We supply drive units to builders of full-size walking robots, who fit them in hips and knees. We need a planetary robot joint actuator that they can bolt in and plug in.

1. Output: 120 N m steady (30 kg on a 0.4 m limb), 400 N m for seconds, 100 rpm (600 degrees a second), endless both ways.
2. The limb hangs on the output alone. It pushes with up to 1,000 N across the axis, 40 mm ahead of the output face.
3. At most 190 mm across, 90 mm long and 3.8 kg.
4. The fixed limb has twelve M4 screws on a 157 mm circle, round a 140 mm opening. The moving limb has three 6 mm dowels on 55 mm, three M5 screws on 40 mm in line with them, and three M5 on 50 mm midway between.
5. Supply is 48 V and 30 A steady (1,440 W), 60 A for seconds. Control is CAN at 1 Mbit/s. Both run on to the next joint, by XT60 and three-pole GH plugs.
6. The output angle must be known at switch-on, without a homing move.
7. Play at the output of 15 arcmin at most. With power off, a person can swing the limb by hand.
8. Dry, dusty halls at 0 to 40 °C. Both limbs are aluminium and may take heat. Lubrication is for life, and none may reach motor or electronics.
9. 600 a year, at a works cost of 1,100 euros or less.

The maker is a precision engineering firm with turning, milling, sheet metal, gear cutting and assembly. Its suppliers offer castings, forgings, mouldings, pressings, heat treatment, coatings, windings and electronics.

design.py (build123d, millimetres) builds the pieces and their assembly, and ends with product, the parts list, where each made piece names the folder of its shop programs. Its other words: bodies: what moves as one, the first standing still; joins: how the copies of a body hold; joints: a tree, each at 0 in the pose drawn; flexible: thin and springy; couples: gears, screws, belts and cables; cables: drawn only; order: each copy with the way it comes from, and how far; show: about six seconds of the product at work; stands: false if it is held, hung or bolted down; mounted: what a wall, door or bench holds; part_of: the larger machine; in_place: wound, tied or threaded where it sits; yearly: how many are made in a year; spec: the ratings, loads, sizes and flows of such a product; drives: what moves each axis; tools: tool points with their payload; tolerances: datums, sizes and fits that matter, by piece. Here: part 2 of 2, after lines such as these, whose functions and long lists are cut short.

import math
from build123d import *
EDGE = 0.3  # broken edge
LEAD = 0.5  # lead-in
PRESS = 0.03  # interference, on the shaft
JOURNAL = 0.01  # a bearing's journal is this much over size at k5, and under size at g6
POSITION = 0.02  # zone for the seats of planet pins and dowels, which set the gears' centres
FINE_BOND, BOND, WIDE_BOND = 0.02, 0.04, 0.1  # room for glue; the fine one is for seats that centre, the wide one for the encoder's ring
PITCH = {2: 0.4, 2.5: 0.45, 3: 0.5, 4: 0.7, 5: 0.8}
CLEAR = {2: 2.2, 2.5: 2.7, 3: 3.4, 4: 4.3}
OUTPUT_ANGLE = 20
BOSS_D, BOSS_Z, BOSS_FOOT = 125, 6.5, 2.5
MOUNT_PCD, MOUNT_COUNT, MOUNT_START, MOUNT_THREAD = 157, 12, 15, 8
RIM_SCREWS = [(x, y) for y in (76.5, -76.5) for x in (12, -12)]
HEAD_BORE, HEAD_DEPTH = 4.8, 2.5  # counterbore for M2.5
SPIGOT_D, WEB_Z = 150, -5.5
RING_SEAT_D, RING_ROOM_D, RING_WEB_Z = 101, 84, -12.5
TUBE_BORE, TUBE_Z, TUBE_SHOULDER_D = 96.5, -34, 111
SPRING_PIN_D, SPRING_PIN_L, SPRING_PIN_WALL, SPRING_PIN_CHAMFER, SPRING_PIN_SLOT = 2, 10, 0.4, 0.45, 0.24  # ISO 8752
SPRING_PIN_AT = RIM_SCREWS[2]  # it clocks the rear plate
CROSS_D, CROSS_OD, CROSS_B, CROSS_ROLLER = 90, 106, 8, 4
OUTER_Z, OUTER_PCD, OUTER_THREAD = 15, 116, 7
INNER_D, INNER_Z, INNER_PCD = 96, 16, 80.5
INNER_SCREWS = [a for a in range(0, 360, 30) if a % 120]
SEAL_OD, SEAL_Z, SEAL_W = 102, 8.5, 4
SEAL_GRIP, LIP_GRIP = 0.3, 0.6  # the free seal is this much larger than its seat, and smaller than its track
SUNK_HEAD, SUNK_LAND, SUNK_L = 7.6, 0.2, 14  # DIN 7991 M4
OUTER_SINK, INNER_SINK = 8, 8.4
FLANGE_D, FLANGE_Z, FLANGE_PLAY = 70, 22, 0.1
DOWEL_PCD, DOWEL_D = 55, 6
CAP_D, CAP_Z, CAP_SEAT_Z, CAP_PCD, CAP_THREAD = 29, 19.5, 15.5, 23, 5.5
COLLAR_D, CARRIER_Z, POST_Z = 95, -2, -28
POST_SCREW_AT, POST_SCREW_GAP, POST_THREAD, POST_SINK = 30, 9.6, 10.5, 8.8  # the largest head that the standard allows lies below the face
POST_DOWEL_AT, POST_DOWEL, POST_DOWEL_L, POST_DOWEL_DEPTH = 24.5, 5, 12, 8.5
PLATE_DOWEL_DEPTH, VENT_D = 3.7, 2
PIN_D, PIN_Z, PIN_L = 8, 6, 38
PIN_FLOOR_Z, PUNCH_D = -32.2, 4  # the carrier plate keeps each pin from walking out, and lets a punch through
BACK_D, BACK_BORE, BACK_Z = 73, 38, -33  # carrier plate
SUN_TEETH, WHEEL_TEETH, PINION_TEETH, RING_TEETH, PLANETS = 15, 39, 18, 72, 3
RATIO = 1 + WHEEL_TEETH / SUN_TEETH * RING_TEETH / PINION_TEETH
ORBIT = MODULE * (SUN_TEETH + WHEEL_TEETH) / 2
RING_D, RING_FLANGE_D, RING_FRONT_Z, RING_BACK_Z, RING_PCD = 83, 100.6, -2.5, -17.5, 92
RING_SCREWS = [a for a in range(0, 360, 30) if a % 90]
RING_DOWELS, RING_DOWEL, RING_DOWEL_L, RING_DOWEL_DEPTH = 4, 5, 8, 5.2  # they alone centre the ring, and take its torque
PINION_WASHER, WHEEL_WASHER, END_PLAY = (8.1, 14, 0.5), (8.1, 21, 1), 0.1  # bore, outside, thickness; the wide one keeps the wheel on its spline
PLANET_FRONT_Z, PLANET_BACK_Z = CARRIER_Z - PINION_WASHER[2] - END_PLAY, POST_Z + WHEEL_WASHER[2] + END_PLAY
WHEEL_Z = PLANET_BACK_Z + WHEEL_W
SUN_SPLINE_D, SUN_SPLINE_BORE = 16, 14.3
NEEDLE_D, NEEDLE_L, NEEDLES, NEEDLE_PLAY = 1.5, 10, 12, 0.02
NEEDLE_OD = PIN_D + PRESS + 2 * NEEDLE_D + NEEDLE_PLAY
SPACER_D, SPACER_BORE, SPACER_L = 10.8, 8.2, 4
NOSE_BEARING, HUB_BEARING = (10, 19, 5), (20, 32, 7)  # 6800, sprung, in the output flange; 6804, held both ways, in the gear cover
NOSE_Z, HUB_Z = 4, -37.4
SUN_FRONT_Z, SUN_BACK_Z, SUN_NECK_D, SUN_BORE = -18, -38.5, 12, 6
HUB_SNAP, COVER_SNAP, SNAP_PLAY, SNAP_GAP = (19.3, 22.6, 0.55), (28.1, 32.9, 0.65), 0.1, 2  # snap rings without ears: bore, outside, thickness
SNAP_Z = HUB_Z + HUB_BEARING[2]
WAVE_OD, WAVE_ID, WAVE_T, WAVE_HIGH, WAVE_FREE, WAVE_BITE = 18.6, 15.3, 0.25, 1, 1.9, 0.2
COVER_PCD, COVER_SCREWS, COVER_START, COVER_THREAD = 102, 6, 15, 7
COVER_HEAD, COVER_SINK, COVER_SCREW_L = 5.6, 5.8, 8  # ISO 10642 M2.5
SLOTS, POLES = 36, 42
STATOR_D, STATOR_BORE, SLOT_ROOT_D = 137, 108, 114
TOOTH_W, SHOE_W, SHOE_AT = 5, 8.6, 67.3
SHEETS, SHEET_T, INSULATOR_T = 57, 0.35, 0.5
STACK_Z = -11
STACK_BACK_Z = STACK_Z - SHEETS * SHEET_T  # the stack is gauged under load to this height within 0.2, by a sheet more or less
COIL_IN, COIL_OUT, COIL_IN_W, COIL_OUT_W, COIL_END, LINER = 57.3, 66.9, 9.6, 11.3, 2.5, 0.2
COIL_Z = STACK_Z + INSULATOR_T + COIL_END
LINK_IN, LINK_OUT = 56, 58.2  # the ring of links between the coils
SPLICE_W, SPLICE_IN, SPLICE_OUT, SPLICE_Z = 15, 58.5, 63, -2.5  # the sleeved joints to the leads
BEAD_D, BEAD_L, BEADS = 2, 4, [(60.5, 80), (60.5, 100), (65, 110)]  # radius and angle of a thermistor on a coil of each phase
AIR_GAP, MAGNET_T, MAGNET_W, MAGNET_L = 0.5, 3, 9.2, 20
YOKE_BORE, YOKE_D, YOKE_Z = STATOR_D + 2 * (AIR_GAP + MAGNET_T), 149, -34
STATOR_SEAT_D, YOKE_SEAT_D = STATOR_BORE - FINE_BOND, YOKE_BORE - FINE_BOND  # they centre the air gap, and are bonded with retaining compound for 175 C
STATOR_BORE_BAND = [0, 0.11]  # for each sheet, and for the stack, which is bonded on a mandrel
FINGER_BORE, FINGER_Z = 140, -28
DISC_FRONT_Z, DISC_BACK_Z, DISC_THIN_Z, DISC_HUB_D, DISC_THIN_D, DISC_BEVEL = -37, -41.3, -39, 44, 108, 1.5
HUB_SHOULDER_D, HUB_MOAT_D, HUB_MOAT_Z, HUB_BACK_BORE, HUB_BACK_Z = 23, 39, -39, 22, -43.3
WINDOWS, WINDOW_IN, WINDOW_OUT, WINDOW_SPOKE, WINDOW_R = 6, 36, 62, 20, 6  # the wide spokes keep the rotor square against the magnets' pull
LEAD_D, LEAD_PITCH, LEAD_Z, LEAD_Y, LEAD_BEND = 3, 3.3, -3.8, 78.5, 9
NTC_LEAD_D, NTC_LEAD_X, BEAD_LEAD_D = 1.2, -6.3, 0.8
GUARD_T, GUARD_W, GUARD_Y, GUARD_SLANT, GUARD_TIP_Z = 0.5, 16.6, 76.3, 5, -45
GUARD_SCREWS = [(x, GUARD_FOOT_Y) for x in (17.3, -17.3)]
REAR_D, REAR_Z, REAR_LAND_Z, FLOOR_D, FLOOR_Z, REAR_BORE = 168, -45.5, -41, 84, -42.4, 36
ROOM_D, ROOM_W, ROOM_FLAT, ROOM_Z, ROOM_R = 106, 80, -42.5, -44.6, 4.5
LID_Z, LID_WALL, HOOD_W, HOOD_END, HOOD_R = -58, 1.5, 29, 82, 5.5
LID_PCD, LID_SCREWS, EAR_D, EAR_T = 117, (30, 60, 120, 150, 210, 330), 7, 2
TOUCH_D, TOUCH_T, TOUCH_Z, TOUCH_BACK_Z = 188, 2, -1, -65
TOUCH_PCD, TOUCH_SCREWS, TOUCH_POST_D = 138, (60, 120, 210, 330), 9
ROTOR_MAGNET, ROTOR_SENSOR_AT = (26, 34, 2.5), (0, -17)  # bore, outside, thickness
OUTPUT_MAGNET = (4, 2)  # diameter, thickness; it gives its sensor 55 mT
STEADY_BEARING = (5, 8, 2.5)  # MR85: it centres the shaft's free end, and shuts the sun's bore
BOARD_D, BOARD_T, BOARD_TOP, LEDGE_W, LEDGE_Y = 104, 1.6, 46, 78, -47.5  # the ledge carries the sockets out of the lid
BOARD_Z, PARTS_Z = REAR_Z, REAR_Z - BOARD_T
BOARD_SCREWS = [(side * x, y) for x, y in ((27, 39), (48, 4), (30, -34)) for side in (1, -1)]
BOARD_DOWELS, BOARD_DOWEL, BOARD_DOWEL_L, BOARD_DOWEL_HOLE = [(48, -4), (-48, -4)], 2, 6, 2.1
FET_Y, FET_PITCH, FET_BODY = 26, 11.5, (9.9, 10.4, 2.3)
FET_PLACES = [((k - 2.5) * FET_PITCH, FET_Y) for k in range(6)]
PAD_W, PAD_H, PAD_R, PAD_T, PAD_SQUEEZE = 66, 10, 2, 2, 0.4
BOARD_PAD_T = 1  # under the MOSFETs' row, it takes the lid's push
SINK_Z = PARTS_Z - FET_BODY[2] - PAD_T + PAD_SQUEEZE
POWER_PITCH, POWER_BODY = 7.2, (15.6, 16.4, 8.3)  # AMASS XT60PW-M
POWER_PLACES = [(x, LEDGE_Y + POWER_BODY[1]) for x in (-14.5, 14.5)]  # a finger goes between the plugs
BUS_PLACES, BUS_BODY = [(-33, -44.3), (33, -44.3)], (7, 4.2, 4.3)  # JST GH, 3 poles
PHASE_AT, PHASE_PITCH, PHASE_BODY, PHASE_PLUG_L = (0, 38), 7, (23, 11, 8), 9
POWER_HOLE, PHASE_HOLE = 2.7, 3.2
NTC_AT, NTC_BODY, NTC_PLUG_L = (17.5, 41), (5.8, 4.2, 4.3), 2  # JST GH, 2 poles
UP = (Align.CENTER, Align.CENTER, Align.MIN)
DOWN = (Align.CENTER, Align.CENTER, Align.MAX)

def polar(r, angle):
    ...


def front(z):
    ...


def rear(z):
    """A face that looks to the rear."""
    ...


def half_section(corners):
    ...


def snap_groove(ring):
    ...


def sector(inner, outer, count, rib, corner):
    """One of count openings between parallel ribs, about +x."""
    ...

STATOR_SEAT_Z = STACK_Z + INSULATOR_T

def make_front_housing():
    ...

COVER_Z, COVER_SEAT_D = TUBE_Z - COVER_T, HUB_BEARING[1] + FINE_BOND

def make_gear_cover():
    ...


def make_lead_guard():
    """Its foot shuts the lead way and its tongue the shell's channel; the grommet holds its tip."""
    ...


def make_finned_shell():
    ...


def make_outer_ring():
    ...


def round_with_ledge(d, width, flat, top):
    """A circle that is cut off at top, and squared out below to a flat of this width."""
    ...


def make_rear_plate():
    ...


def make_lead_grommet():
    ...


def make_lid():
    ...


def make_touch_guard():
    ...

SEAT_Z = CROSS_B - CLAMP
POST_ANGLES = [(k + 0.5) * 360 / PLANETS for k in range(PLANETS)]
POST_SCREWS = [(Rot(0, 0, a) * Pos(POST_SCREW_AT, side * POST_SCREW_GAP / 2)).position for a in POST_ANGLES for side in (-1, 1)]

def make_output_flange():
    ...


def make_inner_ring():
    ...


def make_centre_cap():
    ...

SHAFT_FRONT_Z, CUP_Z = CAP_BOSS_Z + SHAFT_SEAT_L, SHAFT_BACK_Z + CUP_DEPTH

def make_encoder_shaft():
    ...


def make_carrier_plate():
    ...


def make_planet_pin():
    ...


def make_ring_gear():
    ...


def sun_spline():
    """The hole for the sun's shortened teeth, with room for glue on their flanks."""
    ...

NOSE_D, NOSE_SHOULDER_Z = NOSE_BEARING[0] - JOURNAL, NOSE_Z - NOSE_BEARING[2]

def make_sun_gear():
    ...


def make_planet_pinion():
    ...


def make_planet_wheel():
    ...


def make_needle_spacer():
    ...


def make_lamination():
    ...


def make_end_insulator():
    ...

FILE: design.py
def make_winding():
    """Each coil is 16 turns of 1 mm wire, four coils in series and three such rows to a phase; it is drawn as one solid"""
    core, middle = SHEETS * SHEET_T + 2 * INSULATOR_T, (STACK_Z + STACK_BACK_Z) / 2
    with BuildPart() as coil:
        for x, width in ((COIL_IN, COIL_IN_W), (COIL_OUT, COIL_OUT_W)):
            with BuildSketch(Plane.YZ.offset(x)), Locations((0, middle)):
                RectangleRounded(width, core + 2 * COIL_END, COIL_END + 0.5)
        loft(ruled=True)
        with Locations((0, 0, middle)):
            Box(2 * STATOR_D, TOOTH_W + 2 * LINER, core, mode=Mode.SUBTRACT)
    with BuildPart() as part:
        with PolarLocations(0, SLOTS):
            add(coil.part)
        revolve(half_section([(2 * LINK_IN, COIL_Z - EDGE), (2 * LINK_OUT, COIL_Z - EDGE), (2 * LINK_OUT, STATOR_SEAT_Z + EDGE), (2 * LINK_IN, STATOR_SEAT_Z + EDGE)]), Axis.Z)
        with Locations((0, SPLICE_IN, SPLICE_Z)):
            Box(SPLICE_W, SPLICE_OUT - SPLICE_IN, SPLICE_Z - COIL_Z + EDGE, align=(Align.CENTER, Align.MIN, Align.MAX))
    return part.part


def make_thermistor():
    with BuildPart() as part:
        Cylinder(BEAD_D / 2, BEAD_L, rotation=(0, 90, 0))
        fillet(part.edges().filter_by(GeomType.CIRCLE), BEAD_D / 4)
    return part.part


MAGNET_BACK_Z = STACK_Z - MAGNET_L
ROTOR_YOKE = [(YOKE_BORE, STACK_Z, EDGE), (YOKE_D, STACK_Z, EDGE), (YOKE_D, YOKE_Z, EDGE), (YOKE_BORE, YOKE_Z, EDGE)]


def make_rotor_yoke():
    with BuildPart() as part:
        revolve(half_section(ROTOR_YOKE), Axis.Z)
    return part.part


def make_magnet():
    with BuildPart() as part:
        with BuildSketch(Plane.XY.offset(MAGNET_BACK_Z)):
            Circle((YOKE_BORE - BOND) / 2)
            Circle(STATOR_D / 2 + AIR_GAP, mode=Mode.SUBTRACT)
            Rectangle(YOKE_D, MAGNET_W, align=(Align.MIN, Align.CENTER), mode=Mode.INTERSECT)
        extrude(amount=MAGNET_L)
    return part.part


HUB_D, RING_SPIGOT_D = HUB_BEARING[0] + JOURNAL, ROTOR_MAGNET[0] - WIDE_BOND
ROTOR_DISC = [
    (SUN_SPLINE_BORE, POST_Z, EDGE), (HUB_D, POST_Z, LEAD), (HUB_D, HUB_Z), (HUB_SHOULDER_D, HUB_Z), (HUB_SHOULDER_D, HUB_MOAT_Z), (HUB_MOAT_D, HUB_MOAT_Z), (HUB_MOAT_D, DISC_FRONT_Z),
    (FINGER_BORE, DISC_FRONT_Z), (FINGER_BORE, FINGER_Z), (YOKE_SEAT_D, FINGER_Z, EDGE), (YOKE_SEAT_D, YOKE_Z), (YOKE_D, YOKE_Z), (YOKE_D, DISC_THIN_Z, DISC_BEVEL),
    (DISC_THIN_D, DISC_THIN_Z), (DISC_HUB_D, DISC_BACK_Z), (RING_SPIGOT_D, DISC_BACK_Z), (RING_SPIGOT_D, HUB_BACK_Z, EDGE), (HUB_BACK_BORE, HUB_BACK_Z, EDGE),
    (HUB_BACK_BORE, DISC_BACK_Z), (SUN_SPLINE_BORE, DISC_BACK_Z)]
MAGNET_SEAT_W = MAGNET_W + 0.1


def disc_window():
    return sector(WINDOW_IN, WINDOW_OUT, WINDOWS, WINDOW_SPOKE, WINDOW_R)


def make_rotor_disc():
    with BuildPart() as part:
        revolve(half_section(ROTOR_DISC), Axis.Z)
        add(snap_groove(HUB_SNAP), mode=Mode.SUBTRACT)
        with BuildSketch(Plane.XY.offset(HUB_BACK_Z)), PolarLocations(0, WINDOWS):
            add(disc_window())
        extrude(amount=DISC_FRONT_Z - HUB_BACK_Z, mode=Mode.SUBTRACT)
        with Locations(front(MAGNET_BACK_Z)), PolarLocations(YOKE_BORE / 2, POLES):  # fingers space and drive the magnets
            Box(3 * MAGNET_T, MAGNET_SEAT_W, FINGER_Z - MAGNET_BACK_Z, align=UP, mode=Mode.SUBTRACT)
        extrude(front(HUB_BACK_Z) * sun_spline(), POST_Z - HUB_BACK_Z, dir=(0, 0, 1), mode=Mode.SUBTRACT)
    return part.part


# ---- Board
def drive_outline():
    with BuildSketch() as sketch:
        add(round_with_ledge(BOARD_D, LEDGE_W, LEDGE_Y, BOARD_TOP))
        fillet([v for v in sketch.vertices() if v.Y < -1], 1)
    return sketch.sketch


def make_drive_board():
    with BuildPart() as part:
        extrude(drive_outline(), BOARD_T, dir=(0, 0, 1))
        with Locations(*BOARD_SCREWS):
            Hole(CLEAR[2.5] / 2)
        with Locations(*BOARD_DOWELS):
            Hole(BOARD_DOWEL_HOLE / 2)
        with Locations(*POWER_PLACES), GridLocations(POWER_PITCH, 0, 2, 1):
            Hole(POWER_HOLE / 2)
        with Locations(PHASE_AT), GridLocations(PHASE_PITCH, 0, 3, 1):
            Hole(PHASE_HOLE / 2)
    return part.part


def make_pad(thick):
    with BuildPart() as part:
        with BuildSketch():
            RectangleRounded(PAD_W, PAD_H, PAD_R)
        extrude(amount=thick)
    return part.part


def make_thermal_pad():
    return make_pad(PAD_T)


def make_board_pad():
    return make_pad(BOARD_PAD_T)


# ---- Bought parts
def make_cross_ring(outer):
    pitch, half, mid = (CROSS_D + CROSS_OD) / 2, CROSS_ROLLER * math.sqrt(0.5), CROSS_B / 2
    with BuildPart() as part:
        if outer:
            corners = [(pitch + 1, 0), (CROSS_OD, 0, LEAD), (CROSS_OD, CROSS_B, LEAD), (pitch + 1, CROSS_B), (pitch + 1, mid + half - 0.5), (pitch + 2 * half, mid), (pitch + 1, mid - half + 0.5)]
        else:  # the row of rollers is drawn as a ridge on this ring
            corners = [(CROSS_D, 0, LEAD), (pitch - 1, 0), (pitch - 1, mid - half + 0.5), (pitch + 0.9, mid - half + 0.5), (pitch + 2 * half - 0.1, mid), (pitch + 0.9, mid + half - 0.5),
                       (pitch - 1, mid + half - 0.5), (pitch - 1, CROSS_B), (CROSS_D, CROSS_B, LEAD)]
        revolve(half_section(corners), Axis.Z)
    return part.part


def make_ball_ring(size, outer):
    bore, outside, width = size
    land, wall, edge = bore + 0.32 * (outside - bore), 0.2 * (outside - bore), min(EDGE, (outside - bore) / 20)
    with BuildPart() as part:
        if outer:  # its balls and seals are drawn as part of this ring
            corners = [(land + 0.1, edge), (outside - wall - 1, edge), (outside - wall - 1, 0), (outside, 0, edge), (outside, width, edge), (outside - wall - 1, width),
                       (outside - wall - 1, width - edge), (land + 0.1, width - edge)]
        else:
            corners = [(bore, 0, edge), (land, 0), (land, width), (bore, width, edge)]
        revolve(half_section(corners), Axis.Z)
    return part.part


def make_needle_cage():
    middle = (PIN_D + PRESS + NEEDLE_OD) / 4
    with BuildPart() as part:
        Cylinder(middle + NEEDLE_D / 4, NEEDLE_L, align=UP)
        Cylinder(middle - NEEDLE_D / 4, NEEDLE_L, align=UP, mode=Mode.SUBTRACT)
        with Locations(front(NEEDLE_L / 2)), PolarLocations(middle, NEEDLES):
            Cylinder(NEEDLE_D / 2, NEEDLE_L - 2)
    return part.part


def make_seal():
    lip, top, outside = INNER_D, SEAL_W, SEAL_OD + SEAL_GRIP
    with BuildPart() as part:
        revolve(half_section([(outside, 0), (outside, top, EDGE), (lip + 0.6, top), (lip + 0.6, top - 1), (lip - LIP_GRIP, 1.2), (lip + 0.8, 0.5), (lip + 2, 0.5), (lip + 2, top - 1.2),
                              (SEAL_OD - 2, top - 1.2), (SEAL_OD - 2, 0)]), Axis.Z)
    return part.part


def make_ring(bore, outside, thick):
    with BuildPart() as part:
        Cylinder(outside / 2, thick, align=UP)
        Cylinder(bore / 2, thick, align=UP, mode=Mode.SUBTRACT)
    return part.part


def make_output_magnet():
    d, thick = OUTPUT_MAGNET
    with BuildPart() as part:
        Cylinder(d / 2, thick, align=DOWN)
    return part.part


def make_dowel(d, length):
    with BuildPart() as part:
        Cylinder(d / 2, length, align=UP)
        chamfer(part.edges().filter_by(GeomType.CIRCLE), d / 10)
    return part.part


def make_spring_pin_pin():
    with BuildPart() as pin:
        with Locations((0, 0, -SPRING_PIN_L / 2)):
            Cylinder(SPRING_PIN_D / 2, SPRING_PIN_L)
            chamfer(pin.edges().filter_by(GeomType.CIRCLE), SPRING_PIN_CHAMFER, 0.5 * SPRING_PIN_WALL)
            Cylinder(SPRING_PIN_D / 2 - SPRING_PIN_WALL, SPRING_PIN_L, mode=Mode.SUBTRACT)
        with Locations((0, -SPRING_PIN_D / 2, -SPRING_PIN_L / 2)):
            Box(SPRING_PIN_SLOT, SPRING_PIN_D, SPRING_PIN_L, mode=Mode.SUBTRACT)
    return pin.part


def make_screw(d, length, head, key, socket):
    """head: the corners of its half section, from the top down to the shank."""
    with BuildPart() as part:
        revolve(half_section([(0, head[0][1]), *head, (d, -length, d / 10), (0, -length)]), Axis.Z)
        with BuildSketch(Plane.XY.offset(head[0][1])):
            RegularPolygon(key / 2, 6, major_radius=False)
        extrude(amount=-socket, mode=Mode.SUBTRACT)
    return part.part


def make_cap_screw(d, length):
    head, key = {2: (3.8, 1.5), 2.5: (4.5, 2), 3: (5.5, 2.5)}[d]
    return make_screw(d, length, [(head, d, d / 10), (head, 0), (d, 0)], key, 0.55 * d)


def make_wave_washer():
    def wave(d):
        rise = (WAVE_HIGH + WAVE_BITE - WAVE_T) / 2
        return Edge.make_spline([(*polar(d / 2, a), rise + rise * math.cos(math.radians(3 * a))) for a in range(0, 360, 10)], periodic=True)

    with BuildPart() as part:
        extrude(Face.make_surface_from_curves(wave(WAVE_ID), wave(WAVE_OD)), WAVE_T, dir=(0, 0, 1))
    return part.part


def make_snap_ring(bore, outside, thick):
    with BuildPart() as part:
        add(make_ring(bore, outside, thick))
        Box(SNAP_GAP, outside, thick, align=(Align.CENTER, Align.MAX, Align.MIN), mode=Mode.SUBTRACT)
    return part.part


def make_mosfet():
    width, length, _ = FET_BODY
    with BuildPart() as part:
        Box(*FET_BODY, align=UP)
        Box(width - 0.5, length + 1.3, 0.5, align=UP)  # tab and leads
    return part.part


def keyed_face(width, height):
    """A connector's cross-section: two bevelled corners key it."""
    with BuildSketch() as sketch:
        Rectangle(width, height)
        chamfer(sketch.vertices().group_by(Axis.X)[-1], height / 4)
    return sketch.sketch


def mouth(y, height):
    """The plane of a socket's mouth, which looks along +y."""
    return Plane((0, y, height / 2), x_dir=(1, 0, 0), z_dir=(0, 1, 0))


def make_socket(body, reach, wall, poles, pitch, pin):
    """It lies on a board, its mouth reach ahead of its origin."""
    width, length, height = body
    with BuildPart() as part:
        with Locations((0, reach, 0)):
            Box(*body, align=(Align.CENTER, Align.MAX, Align.MIN))
        with BuildSketch(mouth(reach, height)):
            add(keyed_face(width - 2 * wall, height - 2 * wall))
            with GridLocations(pitch, 0, poles, 1):
                Circle(pin / 2, mode=Mode.SUBTRACT)
        extrude(amount=-length / 2, mode=Mode.SUBTRACT)
    return part.part


def make_plug(body, reach, wall, poles, pitch, pin, grip):
    width, length, height = body
    with BuildPart() as part:
        with BuildSketch(mouth(reach, height)):
            add(keyed_face(width - 2 * wall - 0.1, height - 2 * wall - 0.1))
            with GridLocations(pitch, 0, poles, 1):
                Circle(pin / 2, mode=Mode.SUBTRACT)
        extrude(amount=0.2 - length / 2)
        with BuildSketch(mouth(reach, height)):
            RectangleRounded(width, height - 0.4, wall)
        extrude(amount=grip)
    return part.part


PHASE_REACH, GH_REACH = BOARD_TOP - PHASE_AT[1], 2.5
PHASE_CONTACTS, NTC_CONTACTS = (PHASE_BODY, PHASE_REACH, 0.8, 3, PHASE_PITCH, 5), (NTC_BODY, GH_REACH, 0.6, 2, 1.25, 0.4)

CASE = Location((0, 0, TOUCH_D / 2), (90, 0, 0))
OUT = CASE * Rot(0, 0, OUTPUT_ANGLE)
PLANET = [OUT * Rot(0, 0, k * 360 / PLANETS) * Pos(ORBIT, 0) for k in range(PLANETS)]
ON_BOARD = CASE * rear(PARTS_Z)
BEAD_PLACES = [(*polar(r, a), COIL_Z + BEAD_D / 2) for r, a in BEADS]

if __name__ == "__main__":
    lamination, insulator, magnet = make_lamination(), make_end_insulator(), make_magnet()
    pinion, wheel, pin, cage, spacer = make_planet_pinion(), make_planet_wheel(), make_planet_pin(), make_needle_cage(), make_needle_spacer()
    pinion_washer, wheel_washer, bead = make_ring(*PINION_WASHER), make_ring(*WHEEL_WASHER), make_thermistor()
    m4_sunk = make_screw(4, SUNK_L, [(SUNK_HEAD, 0), (SUNK_HEAD, -SUNK_LAND), (4, -SUNK_LAND - (SUNK_HEAD - 4) / 2)], 2.5, 1.8)
    m25_sunk = make_screw(2.5, COVER_SCREW_L, [(COVER_HEAD, 0), (2.5, (2.5 - COVER_HEAD) / 2)], 1.5, 1.1)
    m2, m25, m3, m3_long = make_cap_screw(2, 3), make_cap_screw(2.5, 6), make_cap_screw(3, 8), make_cap_screw(3, 10)
    ring_dowel, post_dowel, board_dowel = make_dowel(RING_DOWEL, RING_DOWEL_L), make_dowel(POST_DOWEL, POST_DOWEL_L), make_dowel(BOARD_DOWEL, BOARD_DOWEL_L)
    mosfet = make_mosfet()
    power_socket, bus_socket = make_socket(POWER_BODY, POWER_BODY[1], 0.8, 2, POWER_PITCH, 3.5), make_socket(BUS_BODY, GH_REACH, 0.6, 3, 1.25, 0.4)
    mount_angles = [MOUNT_START + k * 360 / MOUNT_COUNT for k in range(MOUNT_COUNT)]
    assembly = Compound(children=[
        CASE * make_front_housing(),  # Front housing-1
        CASE * make_finned_shell(),  # Finned shell-1
        CASE * make_outer_ring(),  # Outer ring-1
        CASE * make_gear_cover(),  # Gear cover-1
        CASE * make_lead_guard(),  # Lead guard-1
        CASE * make_rear_plate(),  # Rear plate-1
        CASE * front(REAR_Z) * make_lead_grommet(),  # Lead grommet-1
        CASE * make_lid(),  # Lid-1
        CASE * make_touch_guard(),  # Touch guard-1
        CASE * front(SEAL_Z) * make_seal(),  # Output seal-1
        CASE * make_cross_ring(True),  # Output bearing outer ring-1
        OUT * make_cross_ring(False),  # Output bearing inner ring-1
        OUT * make_output_flange(),  # Output flange-1
        OUT * make_inner_ring(),  # Inner ring-1
        OUT * make_centre_cap(),  # Centre cap-1
        OUT * make_encoder_shaft(),  # Encoder shaft-1
        OUT * front(CUP_Z) * make_output_magnet(),  # Output encoder magnet-1
        OUT * make_carrier_plate(),  # Carrier plate-1
        *[OUT * Pos(*polar(POST_DOWEL_AT, a), POST_Z - PLATE_DOWEL_DEPTH) * post_dowel for a in POST_ANGLES],  # Carrier dowel
        CASE * make_ring_gear(),  # Ring gear-1
        *[CASE * Pos(*polar(RING_PCD / 2, k * 360 / RING_DOWELS), WEB_Z - RING_DOWEL_DEPTH) * ring_dowel for k in range(RING_DOWELS)],  # Ring gear dowel
        *[place * pin for place in PLANET],  # Planet pin
        *[place * pinion for place in PLANET],  # Planet pinion
        *[place * wheel for place in PLANET],  # Planet wheel
        *[place * front(z) * cage for z in (PLANET_FRONT_Z - END_PLAY - NEEDLE_L, PLANET_BACK_Z + END_PLAY) for place in PLANET],  # Needle cage
        *[place * front((PLANET_FRONT_Z + PLANET_BACK_Z - SPACER_L) / 2) * spacer for place in PLANET],  # Needle spacer
        *[place * front(CARRIER_Z - PINION_WASHER[2]) * pinion_washer for place in PLANET],  # Pinion washer
        *[place * front(POST_Z) * wheel_washer for place in PLANET],  # Wheel washer
        OUT * make_sun_gear(),  # Sun gear-1
        OUT * front(NOSE_Z - WAVE_BITE / 2) * make_wave_washer(),  # Wave washer-1
        OUT * front(NOSE_SHOULDER_Z) * make_ball_ring(NOSE_BEARING, True),  # Nose bearing outer ring-1
        OUT * front(NOSE_SHOULDER_Z) * make_ball_ring(NOSE_BEARING, False),  # Nose bearing inner ring-1
        CASE * front(HUB_Z) * make_ball_ring(HUB_BEARING, True),  # Hub bearing outer ring-1
        OUT * front(HUB_Z) * make_ball_ring(HUB_BEARING, False),  # Hub bearing inner ring-1
        CASE * front(SNAP_Z) * make_snap_ring(*COVER_SNAP),  # Cover snap ring-1
        OUT * front(SNAP_Z) * make_snap_ring(*HUB_SNAP),  # Hub snap ring-1
        OUT * front(SUN_BACK_Z) * make_ball_ring(STEADY_BEARING, True),  # Steady bearing outer ring-1
        OUT * front(SUN_BACK_Z) * make_ball_ring(STEADY_BEARING, False),  # Steady bearing inner ring-1
        OUT * front(DISC_BACK_Z - ROTOR_MAGNET[2]) * make_ring(*ROTOR_MAGNET),  # Rotor encoder magnet-1
        OUT * make_rotor_disc(),  # Rotor disc-1
        OUT * make_rotor_yoke(),  # Rotor yoke-1
        *[OUT * Rot(0, 0, k * 360 / POLES) * magnet for k in range(POLES)],  # Magnet
        *[CASE * front(STACK_Z - (k + 1) * SHEET_T) * lamination for k in range(SHEETS)],  # Lamination
        *[CASE * front(z) * insulator for z in (STACK_Z, STACK_BACK_Z - INSULATOR_T)],  # End insulator
        CASE * make_winding(),  # Winding-1
        *[CASE * Pos(*at) * bead for at in BEAD_PLACES],  # Thermistor
        CASE * rear(BOARD_Z) * make_drive_board(),  # Drive board-1
        *[ON_BOARD * Pos(*at) * mosfet for at in FET_PLACES],  # MOSFET
        *[ON_BOARD * Pos(*at) * Rot(0, 0, 180) * power_socket for at in POWER_PLACES],  # Power socket
        *[ON_BOARD * Pos(*at) * Rot(0, 0, 180) * bus_socket for at in BUS_PLACES],  # CAN socket
        ON_BOARD * Pos(*PHASE_AT) * make_socket(*PHASE_CONTACTS),  # Phase socket-1
        ON_BOARD * Pos(*PHASE_AT) * make_plug(*PHASE_CONTACTS, PHASE_PLUG_L),  # Phase plug-1
        ON_BOARD * Pos(*NTC_AT) * make_socket(*NTC_CONTACTS),  # Thermistor socket-1
        ON_BOARD * Pos(*NTC_AT) * make_plug(*NTC_CONTACTS, NTC_PLUG_L),  # Thermistor plug-1
        *[CASE * Pos(*at, REAR_LAND_Z - BOARD_DOWEL_L - LEAD) * board_dowel for at in BOARD_DOWELS],  # Board dowel
        CASE * Pos(0, FET_Y, ROOM_Z - BOARD_PAD_T) * make_board_pad(),  # Board pad-1
        CASE * Pos(0, FET_Y, SINK_Z) * make_thermal_pad(),  # Thermal pad-1
        CASE * Pos(*SPRING_PIN_AT, REAR_Z + SPRING_PIN_L) * Rot(0, 0, 90) * make_spring_pin_pin(),  # Rear plate pin-1
        *[CASE * Pos(*polar(OUTER_PCD / 2, a), OUTER_Z) * m4_sunk for a in mount_angles],  # Outer ring screw
        *[OUT * Pos(*polar(INNER_PCD / 2, a), INNER_Z - (INNER_SINK - OUTER_SINK) / 2) * m4_sunk for a in INNER_SCREWS],  # Inner ring screw
        *[OUT * Pos(at) * rear(BACK_Z + (POST_SINK - OUTER_SINK) / 2) * m4_sunk for at in POST_SCREWS],  # Carrier screw
        *[CASE * Pos(*polar(RING_PCD / 2, a)) * rear(RING_WEB_Z) * m3_long for a in RING_SCREWS],  # Ring gear screw
        *[CASE * Pos(*polar(COVER_PCD / 2, COVER_START + k * 360 / COVER_SCREWS)) * rear(COVER_Z + (COVER_SINK - COVER_HEAD) / 2) * m25_sunk for k in range(COVER_SCREWS)],  # Gear cover screw
        *[CASE * Pos(*at) * rear(WEB_Z - GUARD_T) * m2 for at in GUARD_SCREWS],  # Lead guard screw
        *[OUT * Pos(*polar(CAP_PCD / 2, a), CAP_Z - HEAD_DEPTH) * m25 for a in range(0, 360, 60)],  # Cap screw
        *[CASE * Pos(*at, -HEAD_DEPTH) * m25 for at in RIM_SCREWS],  # Rim screw
        *[CASE * Pos(*polar(MOUNT_PCD / 2, a)) * rear(REAR_Z) * m3 for a in mount_angles],  # Rear screw
        *[ON_BOARD * Pos(*at) * m25 for at in BOARD_SCREWS],  # Board screw
        *[CASE * Pos(*polar(LID_PCD / 2, a)) * rear(REAR_Z - EAR_T) * m25 for a in LID_SCREWS],  # Lid screw
        *[CASE * Pos(*polar(TOUCH_PCD / 2, a)) * rear(REAR_Z - EAR_T) * m25 for a in TOUCH_SCREWS],  # Touch guard screw
    ])


def copies(name, count, first=1):
    return [f"{name}-{k}" for k in range(first, first + count)]


def world(x, y, z):
    return list((CASE * Pos(x, y, z)).position)


def way(x, y, z):
    return [x, -z, y]


def course(*points):
    return [["case", world(*at), way(*heading)] for at, heading in points]


def lead(x, end, *between):
    """From the winding's joints along the lead way, back behind the guard and in under the lid's hood."""
    bend_y, end_z, lean = LEAD_Y - LEAD_BEND, end[2], LEAD_BEND * math.sqrt(0.5)
    return course(((x, SPLICE_OUT, LEAD_Z), (0, 1, 0)), ((x, bend_y, LEAD_Z), (0, 1, 0)), ((x, bend_y + lean, LEAD_Z - LEAD_BEND + lean), (0, 1, -1)),
                  ((x, LEAD_Y, LEAD_Z - LEAD_BEND), (0, 0, -1)), ((x, LEAD_Y, end_z + LEAD_BEND), (0, 0, -1)),
                  ((x, bend_y + lean, end_z + LEAD_BEND - lean), (0, -1, -1)), ((x, bend_y, end_z), (0, -1, 0)), *between, (end, (0, -1, 0)))


def bead_lead(x, y, z):
    """From a thermistor over the coils to the winding's joints; the far one passes the near one."""
    side = math.copysign(1, x)
    end_y = y if abs(x) < SPLICE_W else SPLICE_OUT - BEAD_LEAD_D
    return course(((x - side * BEAD_L / 2, y, z), (-side, 0, 0)), ((side * SPLICE_W / 2, end_y, z), (-side, 0, 0)))


AXIS, FRONT, REAR = way(0, 0, 1), way(0, 0, 1), way(0, 0, -1)
PHASE_END_Z, NTC_END_Z = (PARTS_Z - body[2] / 2 for body in (PHASE_BODY, NTC_BODY))
SUNK_SCREW = {"bought": "countersunk socket screw DIN 7991 M4 x 14, 10.9", "material": "steel", "finish": "blackened steel", "grams": 1.5,
              "threads": [{"male": True, "d": 4, "pitch": PITCH[4], "from": [0, 0, -2], "to": [0, 0, -SUNK_L]}]}
CROSS_BEARING = {"bought": "crossed roller bearing 90 x 106 x 8, sealed, 8.6 kN, 12.4 kN static", "material": "bearing steel", "finish": "ground steel"}


def made(folder, material, finish):
    return {"folder": folder, "material": material, "finish": finish}


def bought(name, material, finish, grams):
    return {"bought": name, "material": material, "finish": finish, "grams": grams}


def put(names, side, travel):
    return {"put": [names] if isinstance(names, str) else names, "from": side, "travel": travel}


def bearing(name):
    return [f"{name} bearing outer ring-1", f"{name} bearing inner ring-1"]


def seats(r, count, start, z):
    return [{"at": [*polar(r, start + k * 360 / count), z], "position": POSITION} for k in range(count)]


def fit(d, z, size):
    return {"at": [d / 2, 0, z], "size": size}


def carrier_seats(pin_z, dowel_z):
    return seats(ORBIT, PLANETS, 0, pin_z) + seats(POST_DOWEL_AT, PLANETS, POST_ANGLES[0], dowel_z)


product = {
    "name": "Planetary joint actuator, 188 mm, 11.4:1, 400 N m",
    "yearly": 600,
    "pieces": {
        "Front housing": made("front_housing", "aluminium 6061-T6", "aluminium"),
        "Finned shell": made("finned_shell", "aluminium 6061-T6", "aluminium"),
        "Outer ring": made("outer_ring", "aluminium 6061-T6", "aluminium"),
        "Gear cover": made("gear_cover", "aluminium 6061-T6", "aluminium"),
        "Lead guard": made("lead_guard", "stainless steel 304", "stainless steel"),
        "Rear plate": made("rear_plate", "aluminium 6061-T6", "aluminium"),
        "Lid": made("lid", "aluminium 6061-T6", "aluminium"),
        "Touch guard": made("touch_guard", "nylon PA66", "black plastic"),  # with a hot-surface sign beside the plugs
        "Output flange": made("output_flange", "aluminium 7075-T6", "aluminium"),
        "Inner ring": made("inner_ring", "aluminium 7075-T6", "aluminium"),
        "Centre cap": made("centre_cap", "aluminium 6061-T6", "aluminium"),
        "Carrier plate": made("carrier_plate", "aluminium 7075-T6", "aluminium"),
        "Encoder shaft": made("encoder_shaft", "stainless steel 303", "stainless steel"),
        "Ring gear": made("ring_gear", "alloy steel 42CrMo4", "steel"),
        "Sun gear": made("sun_gear", "case-hardening steel 16MnCr5", "steel"),
        "Planet pinion": made("planet_pinion", "case-hardening steel 16MnCr5", "steel"),
        "Planet wheel": made("planet_wheel", "case-hardening steel 16MnCr5", "steel"),
        "Planet pin": made("planet_pin", "bearing steel 100Cr6", "ground steel"),
        "Needle spacer": made("needle_spacer", "phosphor bronze", "bronze"),
        "Rotor disc": made("rotor_disc", "aluminium 7075-T6", "aluminium"),
        "Rotor yoke": made("rotor_yoke", "mild steel S235", "zinc steel"),
        "Lamination": made("lamination", "electrical steel M270-35A", "steel"),
        "End insulator": made("end_insulator", "PET", "green plastic"),
        "Drive board": made("drive_board", "FR4", "green"),
        "Thermal pad": made("thermal_pad", "silicone", "light blue rubber"),  # a soft gap filler, Shore 00 30 and 5 W/m K, which this squeeze loads with about 50 N
        "Board pad": made("board_pad", "silicone", "grey rubber"),  # a firm insulating pad on glass cloth, 3 W/m K
        "Lead grommet": made("lead_grommet", "silicone", "black rubber"),
        "Winding": bought("enamelled copper wire, class H, wound as 36 tooth coils in star on aramid slot liners, 48 V 30 A", "copper", "copper", 245),  # the wire is bought, the coils are wound on the stack
        "Magnet": bought("arc magnet 20 x 9.2 x 3, N48SH, 150 C", "neodymium magnet", "nickel", 4.1),
        "Thermistor": bought("NTC thermistor 10 k, insulated bead 2 x 4", "glass", "black plastic", 0.1),
        "Output bearing outer ring": {**CROSS_BEARING, "grams": 55},
        "Output bearing inner ring": {**CROSS_BEARING, "grams": 65},
        "Output seal": bought("slim rotary shaft seal 96 x 102 x 4, FKM", "rubber FKM", "black rubber", 6),  # a seal maker moulds this slim size to order
        "Nose bearing outer ring": {"bought": "BEARING 6800"},
        "Nose bearing inner ring": {"bought": "BEARING 6800"},
        "Hub bearing outer ring": {"bought": "BEARING 6804"},  # 2RS, C3: its seals keep the grease from the motor
        "Hub bearing inner ring": {"bought": "BEARING 6804"},
        "Steady bearing outer ring": bought("miniature ball bearing MR85-2RS, 5 x 8 x 2.5", "bearing steel", "ground steel", 0.25),
        "Steady bearing inner ring": bought("miniature ball bearing MR85-2RS, 5 x 8 x 2.5", "bearing steel", "ground steel", 0.15),
        "Needle cage": bought("needle roller and cage assembly K8x11x10", "bearing steel", "bright steel", 1.8),
        "Pinion washer": bought("hardened shim washer DIN 988, 8 x 14 x 0.5", "hardened steel", "steel", 0.4),
        "Wheel washer": bought("hardened thrust washer AS0821, 8 x 21 x 1", "hardened steel", "steel", 2.3),
        "Wave washer": {**bought(f"wave spring washer for bearing 626, 18.6 x 15.3 x 0.25, {WAVE_FREE} free, 25 N at {WAVE_HIGH}", "spring steel", "bright steel", 0.17), "flexible": True},
        "Hub snap ring": {**bought("flat snap ring for a shaft of 20, groove 19.3 x 0.65", "spring steel", "blackened spring steel", 0.45), "flexible": True},
        "Cover snap ring": {**bought("flat snap ring for a bore of 32, groove 32.9 x 0.75", "spring steel", "blackened spring steel", 1.1), "flexible": True},
        "Rotor encoder magnet": bought("bonded ring magnet 34 x 26 x 2.5, 14 poles on its face, 150 C", "neodymium magnet", "black plastic", 5.7),
        "Output encoder magnet": bought("disc magnet 4 x 2, magnetised across, N35SH", "neodymium magnet", "nickel", 0.2),
        "MOSFET": bought("MOSFET IPT015N10N5, 100 V 300 A, TOLL", "epoxy, copper", "black plastic", 0.8),
        "Power socket": bought("board socket XT60PW-M, 30 A, 60 A peak", "nylon, brass", "yellow plastic", 3.5),
        "CAN socket": bought("board socket JST GH, 3 poles", "nylon, brass", "white plastic", 0.2),
        "Phase socket": bought("keyed 3-pole board socket, 5 mm contacts, 50 A, 120 A peak", "nylon, brass", "black plastic", 6),
        "Phase plug": bought("keyed 3-pole plug, 5 mm contacts, 50 A, 120 A peak", "nylon, brass", "black plastic", 6),
        "Thermistor socket": bought("board socket JST GH, 2 poles", "nylon, brass", "white plastic", 0.2),
        "Thermistor plug": bought("plug JST GH, 2 poles", "nylon, brass", "white plastic", 0.1),
        "Board dowel": {"bought": "ISO2338 2x6"},
        "Ring gear dowel": {"bought": "ISO2338 5x8"},
        "Carrier dowel": bought("hardened dowel pin ISO 8734 5 x 12", "hardened steel", "ground steel", 1.8),
        "Rear plate pin": {**bought("slotted spring pin ISO 8752 2 x 10, heavy duty, 2.82 kN", "spring steel", "oiled spring steel", 0.146), "flexible": True},
        "Outer ring screw": SUNK_SCREW,
        "Inner ring screw": SUNK_SCREW,
        "Carrier screw": SUNK_SCREW,
        "Ring gear screw": {"bought": "ISO4762 M3x10", "finish": "blackened steel"},
        "Gear cover screw": {"bought": "ISO10642 M2.5x8", "finish": "blackened steel"},
        "Lead guard screw": {"bought": "ISO4762 M2x3", "finish": "blackened steel"},
        "Cap screw": {"bought": "ISO4762 M2.5x6", "finish": "blackened steel"},
        "Rim screw": {"bought": "ISO4762 M2.5x6", "finish": "blackened steel"},
        "Rear screw": {"bought": "ISO4762 M3x8", "finish": "blackened steel"},
        "Board screw": {"bought": "ISO4762 M2.5x6"},
        "Lid screw": {"bought": "ISO4762 M2.5x6", "finish": "blackened steel"},
        "Touch guard screw": {"bought": "ISO4762 M2.5x6", "finish": "blackened steel"},
    },
    "bodies": {
        "case": ["Front housing-1"],
        "output": ["Output flange-1", "Inner ring-1", "Centre cap-1", "Encoder shaft-1", "Output encoder magnet-1", "Carrier plate-1", "Output bearing inner ring-1",
                   "Nose bearing outer ring-1", "Steady bearing inner ring-1", "Wave washer-1", *copies("Carrier dowel", 3), *copies("Planet pin", PLANETS),
                   *copies("Pinion washer", PLANETS), *copies("Wheel washer", PLANETS), *copies("Inner ring screw", 9), *copies("Carrier screw", 6), *copies("Cap screw", 6)],
        "rotor": ["Sun gear-1", "Rotor disc-1", "Rotor yoke-1", "Hub snap ring-1", "Rotor encoder magnet-1", "Nose bearing inner ring-1", "Hub bearing inner ring-1",
                  "Steady bearing outer ring-1", *copies("Magnet", POLES)],
        **{f"planet {k}": [f"Planet pinion-{k}", f"Planet wheel-{k}", f"Needle spacer-{k}", f"Needle cage-{k}", f"Needle cage-{k + PLANETS}"] for k in range(1, PLANETS + 1)},
    },

    "joins": [
        *[[a, b, "glue"] for a, b in zip(["End insulator-1", *copies("Lamination", SHEETS)], [*copies("Lamination", SHEETS), "End insulator-2"])],  # baked bonding varnish
        *[[name, "Front housing-1", "glue"] for name in copies("Lamination", SHEETS)],
        ["Winding-1", "End insulator-1", "glue"], *[[name, "Winding-1", "glue"] for name in copies("Thermistor", len(BEADS))],  # the dipping varnish holds them
        *[[name, "Rotor yoke-1", "glue"] for name in copies("Magnet", POLES)],
        ["Rotor yoke-1", "Rotor disc-1", "glue"], ["Rotor encoder magnet-1", "Rotor disc-1", "glue"],
        ["Sun gear-1", "Rotor disc-1", "glue"],  # the spline takes the torque; epoxy fills its play and shuts its roots against the grease
        ["Hub bearing inner ring-1", "Rotor disc-1", "press"], ["Hub bearing outer ring-1", "Gear cover-1", "glue"], ["Steady bearing outer ring-1", "Sun gear-1", "glue"],
        ["Gear cover-1", "Front housing-1", "glue"], ["Centre cap-1", "Output flange-1", "glue"],  # flange sealant
        ["Lid-1", "Rear plate-1", "glue"],  # neutral-cure silicone sealant under its foot; it also fills the room round board and sockets, and is kept out of their mouths
        # Each wheel is bonded on its spline in a jig that centres it and times all three alike; no press narrows the needles' track
        *[[f"Planet pinion-{k}", f"Planet wheel-{k}", "glue"] for k in range(1, PLANETS + 1)],
        *[[name, "Output flange-1", "press"] for name in copies("Planet pin", PLANETS)],
        # The dowels are m6 in H7, a drive fit, and lie in blind holes; they are drawn at their nominal size
        *[[name, "Output flange-1", "press"] for name in copies("Carrier dowel", 3)],
        *[[name, "Carrier plate-1", "glue"] for name in copies("Planet pin", PLANETS) + copies("Carrier dowel", 3)],  # oil-tolerant retaining compound for 175 C, put in the plate's holes
        *[[name, "Front housing-1", "press"] for name in copies("Ring gear dowel", RING_DOWELS)],
        *[[name, "Ring gear-1", "glue"] for name in copies("Ring gear dowel", RING_DOWELS)],  # retaining compound fills the play
        *[[name, "Rear plate-1", "press"] for name in copies("Board dowel", len(BOARD_DOWELS))],
        ["Rear plate pin-1", "Finned shell-1", "press"], ["Output seal-1", "Outer ring-1", "press"],
        ["Encoder shaft-1", "Centre cap-1", "press"], ["Output encoder magnet-1", "Encoder shaft-1", "glue"],
        *[[name, "Drive board-1", "solder"] for name in (*copies("MOSFET", 6), *copies("Power socket", 2), *copies("CAN socket", 2), "Phase socket-1", "Thermistor socket-1")],
        ["Lead grommet-1", "Rear plate-1", "glue"],
        ["Phase plug-1", "Phase socket-1", "press"], ["Thermistor plug-1", "Thermistor socket-1", "press"],  # held by sprung contacts and by a latch, pulled by hand
        ["Thermal pad-1", "Lid-1", "glue"], ["Board pad-1", "Rear plate-1", "glue"],  # they are self-adhesive on this side
        # Thread locker, which also seals the threads that are tapped through. The screws of cap, rear plate, board, lid and touch guard have a weaker one that is not listed
        *[[name, "Front housing-1", "glue"] for name in copies("Outer ring screw", MOUNT_COUNT) + copies("Gear cover screw", COVER_SCREWS) + copies("Lead guard screw", 2)],
        *[[name, "Ring gear-1", "glue"] for name in copies("Ring gear screw", len(RING_SCREWS))],
        *[[name, "Output flange-1", "glue"] for name in copies("Inner ring screw", len(INNER_SCREWS)) + copies("Carrier screw", len(POST_SCREWS))],
    ],
    "joints": [
        {"name": "output", "type": "hinge", "on": "case", "moves": "output", "at": world(0, 0, CROSS_B / 2), "axis": AXIS},
        {"name": "rotor", "type": "hinge", "on": "case", "moves": "rotor", "at": world(0, 0, HUB_Z + HUB_BEARING[2] / 2), "axis": AXIS},
        *[{"name": f"planet {k}", "type": "hinge", "on": "output", "moves": f"planet {k}", "at": list((place * front(WHEEL_Z)).position), "axis": AXIS} for k, place in enumerate(PLANET, 1)],
    ],
    "couples": [
        *[{"follows": f"planet {k}", "drive": "output", "ratio": -RING_TEETH / PINION_TEETH, "between": [f"Planet pinion-{k}", "Ring gear-1"]} for k in range(1, PLANETS + 1)],
        {"follows": "rotor", "drive": "output", "ratio": RATIO, "between": ["Sun gear-1", "Planet wheel-1"]},  # it is the rotor that drives, through all three wheels
    ],
    "drives": [{"joint": "output", "by": ["Winding-1", "Rotor yoke-1"], "rated": 120, "peak": 400, "speed": 600, "brake": False}],
    "tools": [{"on": "Output flange-1", "at": world(0, 0, FLANGE_Z), "payload_kg": 30}],  # the rating is a torque: 30 kg on a limb of 0.4 m, which is not drawn
    # 48 V, 30 A rated, held to 60 A at peak by the controller: from the robot's fuse and contactor, which its stop button opens, through either XT60 socket to the bridge.
    # Link: 54 ceramic capacitors, 160 uF at 48 V, for 19 A of ripple and 68 A at peak. All that is on it bears 100 V, and two diodes clamp spikes at 87 V.
    # At 58 V the controller's comparator shorts the motor through the low switches: with the contactor open, the winding takes the energy of rotor and limb.
    # 12 V, 0.2 A: step-down converter on the drive board, for the three gate drivers. 3.3 V, 0.15 A: second converter, for controller, encoders and CAN.
    # Motor: six MOSFETs, 30 A rated and 105 A for seconds, through the phase plug and three fine-stranded leads of 3.3 mm2, bedded in silicone behind the guard.
    # Winding thermistors: one on each phase, in parallel so that the hottest counts most, through a twin lead and its plug to a controller input. The board has one of its own.
    # Rotor and output encoders: two chips on the drive board, by SPI. CAN, 1 Mbit/s: two GH sockets; the robot terminates the bus.
    # There is no brake and no fan. The winding gives off 105 W at rated torque, which holds for a joint bolted to a metal limb that takes half of it, and more under the touch guard.
    # The controller cuts back at 120 C in the winding and 100 C on the board, and limits each phase's burst by its square of current and time.
    "cables": [
        *[{"d": LEAD_D, "finish": f"{colour} plastic", "through": lead(k * LEAD_PITCH, (k * PHASE_PITCH, BOARD_TOP + PHASE_PLUG_L, PHASE_END_Z))}
          for k, colour in ((-1, "red"), (0, "yellow"), (1, "blue"))],
        {"d": NTC_LEAD_D, "finish": "white plastic", "through": lead(NTC_LEAD_X, (-NTC_AT[0], NTC_AT[1] + GH_REACH + NTC_PLUG_L, NTC_END_Z),
                                                                    ((-(HOOD_W + PHASE_BODY[0]) / 4, BOARD_TOP + PHASE_PLUG_L, NTC_END_Z), (0, -1, 0)))},
        *[{"d": BEAD_LEAD_D, "finish": "white plastic", "through": bead_lead(*at)} for at in BEAD_PLACES],
    ],
    "order": [
        {"group": "stator", "steps": [
            {"put": ["End insulator-1"]}, *[put(name, REAR, 5) for name in copies("Lamination", SHEETS)], put("End insulator-2", REAR, 5),
            {"put": ["Winding-1"], "in_place": "wound"}, put(copies("Thermistor", len(BEADS)), FRONT, 10)]},
        {"group": "carrier", "steps": [
            {"put": ["Output flange-1"]}, put(bearing("Output"), FRONT, 30), put("Inner ring-1", FRONT, 20), put(copies("Inner ring screw", 9), FRONT, 25),
            put("Wave washer-1", REAR, 40), put(bearing("Nose"), REAR, 40), put(copies("Planet pin", PLANETS), REAR, 45), put(copies("Carrier dowel", 3), REAR, 15)]},
        {"group": "outer ring", "steps": [{"put": ["Outer ring-1"]}, put("Output seal-1", REAR, 10)]},
        *[{"group": f"planet {k}", "steps": [
            {"put": [f"Planet pinion-{k}"]}, put(f"Planet wheel-{k}", REAR, 15), put(f"Needle cage-{k}", REAR, 30), put(f"Needle spacer-{k}", REAR, 20),
            put(f"Needle cage-{k + PLANETS}", REAR, 15)]} for k in range(1, PLANETS + 1)],
        {"group": "rotor", "steps": [
            {"put": ["Gear cover-1"]}, put(bearing("Hub"), FRONT, 15), put("Cover snap ring-1", FRONT, 10), put("Rotor disc-1", REAR, 20), put("Hub snap ring-1", FRONT, 10),
            put("Sun gear-1", FRONT, 20), put(bearing("Steady"), REAR, 10), put("Rotor encoder magnet-1", REAR, 10),
            put("Rotor yoke-1", FRONT, 15), put(copies("Magnet", POLES), FRONT, 25)]},
        {"group": "cap", "steps": [{"put": ["Centre cap-1"]}, put("Encoder shaft-1", REAR, 10), put("Output encoder magnet-1", REAR, 5)]},
        {"group": "drive", "steps": [
            {"put": ["Drive board-1"]},
            put([*copies("MOSFET", 6), *copies("Power socket", 2), *copies("CAN socket", 2), "Phase socket-1", "Thermistor socket-1"], REAR, 15)]},
        {"group": "rear plate", "steps": [{"put": ["Rear plate-1"]}, put(copies("Board dowel", len(BOARD_DOWELS)), REAR, 10), put("Board pad-1", REAR, 10)]},
        {"group": "lid", "steps": [{"put": ["Lid-1"]}, put("Thermal pad-1", FRONT, 10)]},
        {"put": ["Front housing-1"]},
        put("@stator", REAR, 35),  # its teeth are trued to the tube's bore within 0.04 of run-out before the compound cures
        {"put": ["Lead guard-1"], "path": [way(0, 5, 0), way(0, 0, -45)]}, put(copies("Lead guard screw", 2), REAR, 35),
        put(copies("Ring gear dowel", RING_DOWELS), FRONT, 25), put("Ring gear-1", FRONT, 30), put(copies("Ring gear screw", len(RING_SCREWS)), REAR, 35),
        put("@carrier", FRONT, 45), put("@outer ring", FRONT, 20), put(copies("Outer ring screw", MOUNT_COUNT), FRONT, 25),
        put(copies("Pinion washer", PLANETS), REAR, 35), *[put(f"@planet {k}", REAR, 35) for k in range(1, PLANETS + 1)],  # each with a timing hole pointing outward
        put(copies("Wheel washer", PLANETS), REAR, 10), put("Carrier plate-1", REAR, 15), put(copies("Carrier screw", 6), REAR, 20),
        put("@rotor", REAR, 50),  # the gears are greased first; it is let down on a guide against the pull of its magnets
        put(copies("Gear cover screw", COVER_SCREWS), REAR, 20),  # through the rotor's windows
        put("Finned shell-1", REAR, 50), put(copies("Rim screw", 4), FRONT, 15),
        put("Rear plate pin-1", REAR, 10), put("@rear plate", REAR, 15), put(copies("Rear screw", MOUNT_COUNT), REAR, 15), put("Lead grommet-1", REAR, 10),
        put("@cap", FRONT, 80), put(copies("Cap screw", 6), FRONT, 15),
        put("@drive", REAR, 15), put(copies("Board screw", len(BOARD_SCREWS)), REAR, 15),
        put(["Phase plug-1", "Thermistor plug-1"], way(0, 1, 0), 8),
        put("@lid", REAR, 15), put(copies("Lid screw", len(LID_SCREWS)), REAR, 20),
        put("Touch guard-1", REAR, 70), put(copies("Touch guard screw", len(TOUCH_SCREWS)), REAR, 30),
    ],
    "show": [{"move": {"output": 90}, "seconds": 1.5}, {"move": {"output": -60}, "seconds": 1.5}, {"move": {"output": 360}, "seconds": 3, "steady": True}],
    # The seats in flange and housing are placed from the output bearing's seat, which is probed on the mill; those in the carrier plate from two of its dowel holes
    "tolerances": {
        "Output flange": {"datums": [[(CROSS_D + COLLAR_D) / 4, 0, 0], [CROSS_D / 2, 0, SEAT_Z / 2]], "features": carrier_seats(PIN_Z / 2, POST_Z + POST_DOWEL_DEPTH / 2)},
        "Carrier plate": {"datums": [[(ORBIT + BACK_D / 2) / 2, 0, POST_Z], *[[*polar(POST_DOWEL_AT, a), POST_Z - PLATE_DOWEL_DEPTH / 2] for a in POST_ANGLES[:2]]],
                          "features": carrier_seats((POST_Z + PIN_FLOOR_Z) / 2, POST_Z - PLATE_DOWEL_DEPTH / 2)},
        "Front housing": {"datums": [[(RING_SEAT_D + CROSS_OD) / 4, 0, 0], [CROSS_OD / 2, 0, BOSS_Z / 2]],
                          "features": [*seats(RING_PCD / 2, RING_DOWELS, 0, WEB_Z - RING_DOWEL_DEPTH / 2), fit(STATOR_SEAT_D, (STATOR_SEAT_Z + TUBE_Z) / 2, "h7")]},
        "Ring gear": {"features": seats(RING_PCD / 2, RING_DOWELS, 0, (WEB_Z + RING_FRONT_Z) / 2)},
        "Lamination": {"features": [fit(STATOR_BORE, SHEET_T / 2, STATOR_BORE_BAND)]},
        "Rotor disc": {"features": [fit(YOKE_SEAT_D, (YOKE_Z + MAGNET_BACK_Z) / 2, "h7")]},
        "Rotor yoke": {"features": [fit(YOKE_BORE, (YOKE_Z + MAGNET_BACK_Z) / 2, "H7")]},
    },
    "stands": False,
    "mounted": ["Front housing-1", "Finned shell-1"],
    "part_of": "humanoid robot leg",
    "spec": {"size": [TOUCH_D, FLANGE_Z - TOUCH_BACK_Z, TOUCH_D], "grams": 3480, "volts": 48, "watts": 1440,
             "loads": [{"joint": "output", "newton_metres": 400}],
             "mates": [["Front housing-1", f"PCD {MOUNT_PCD}"], ["Output flange-1", f"PCD {DOWEL_PCD}"]]},
}
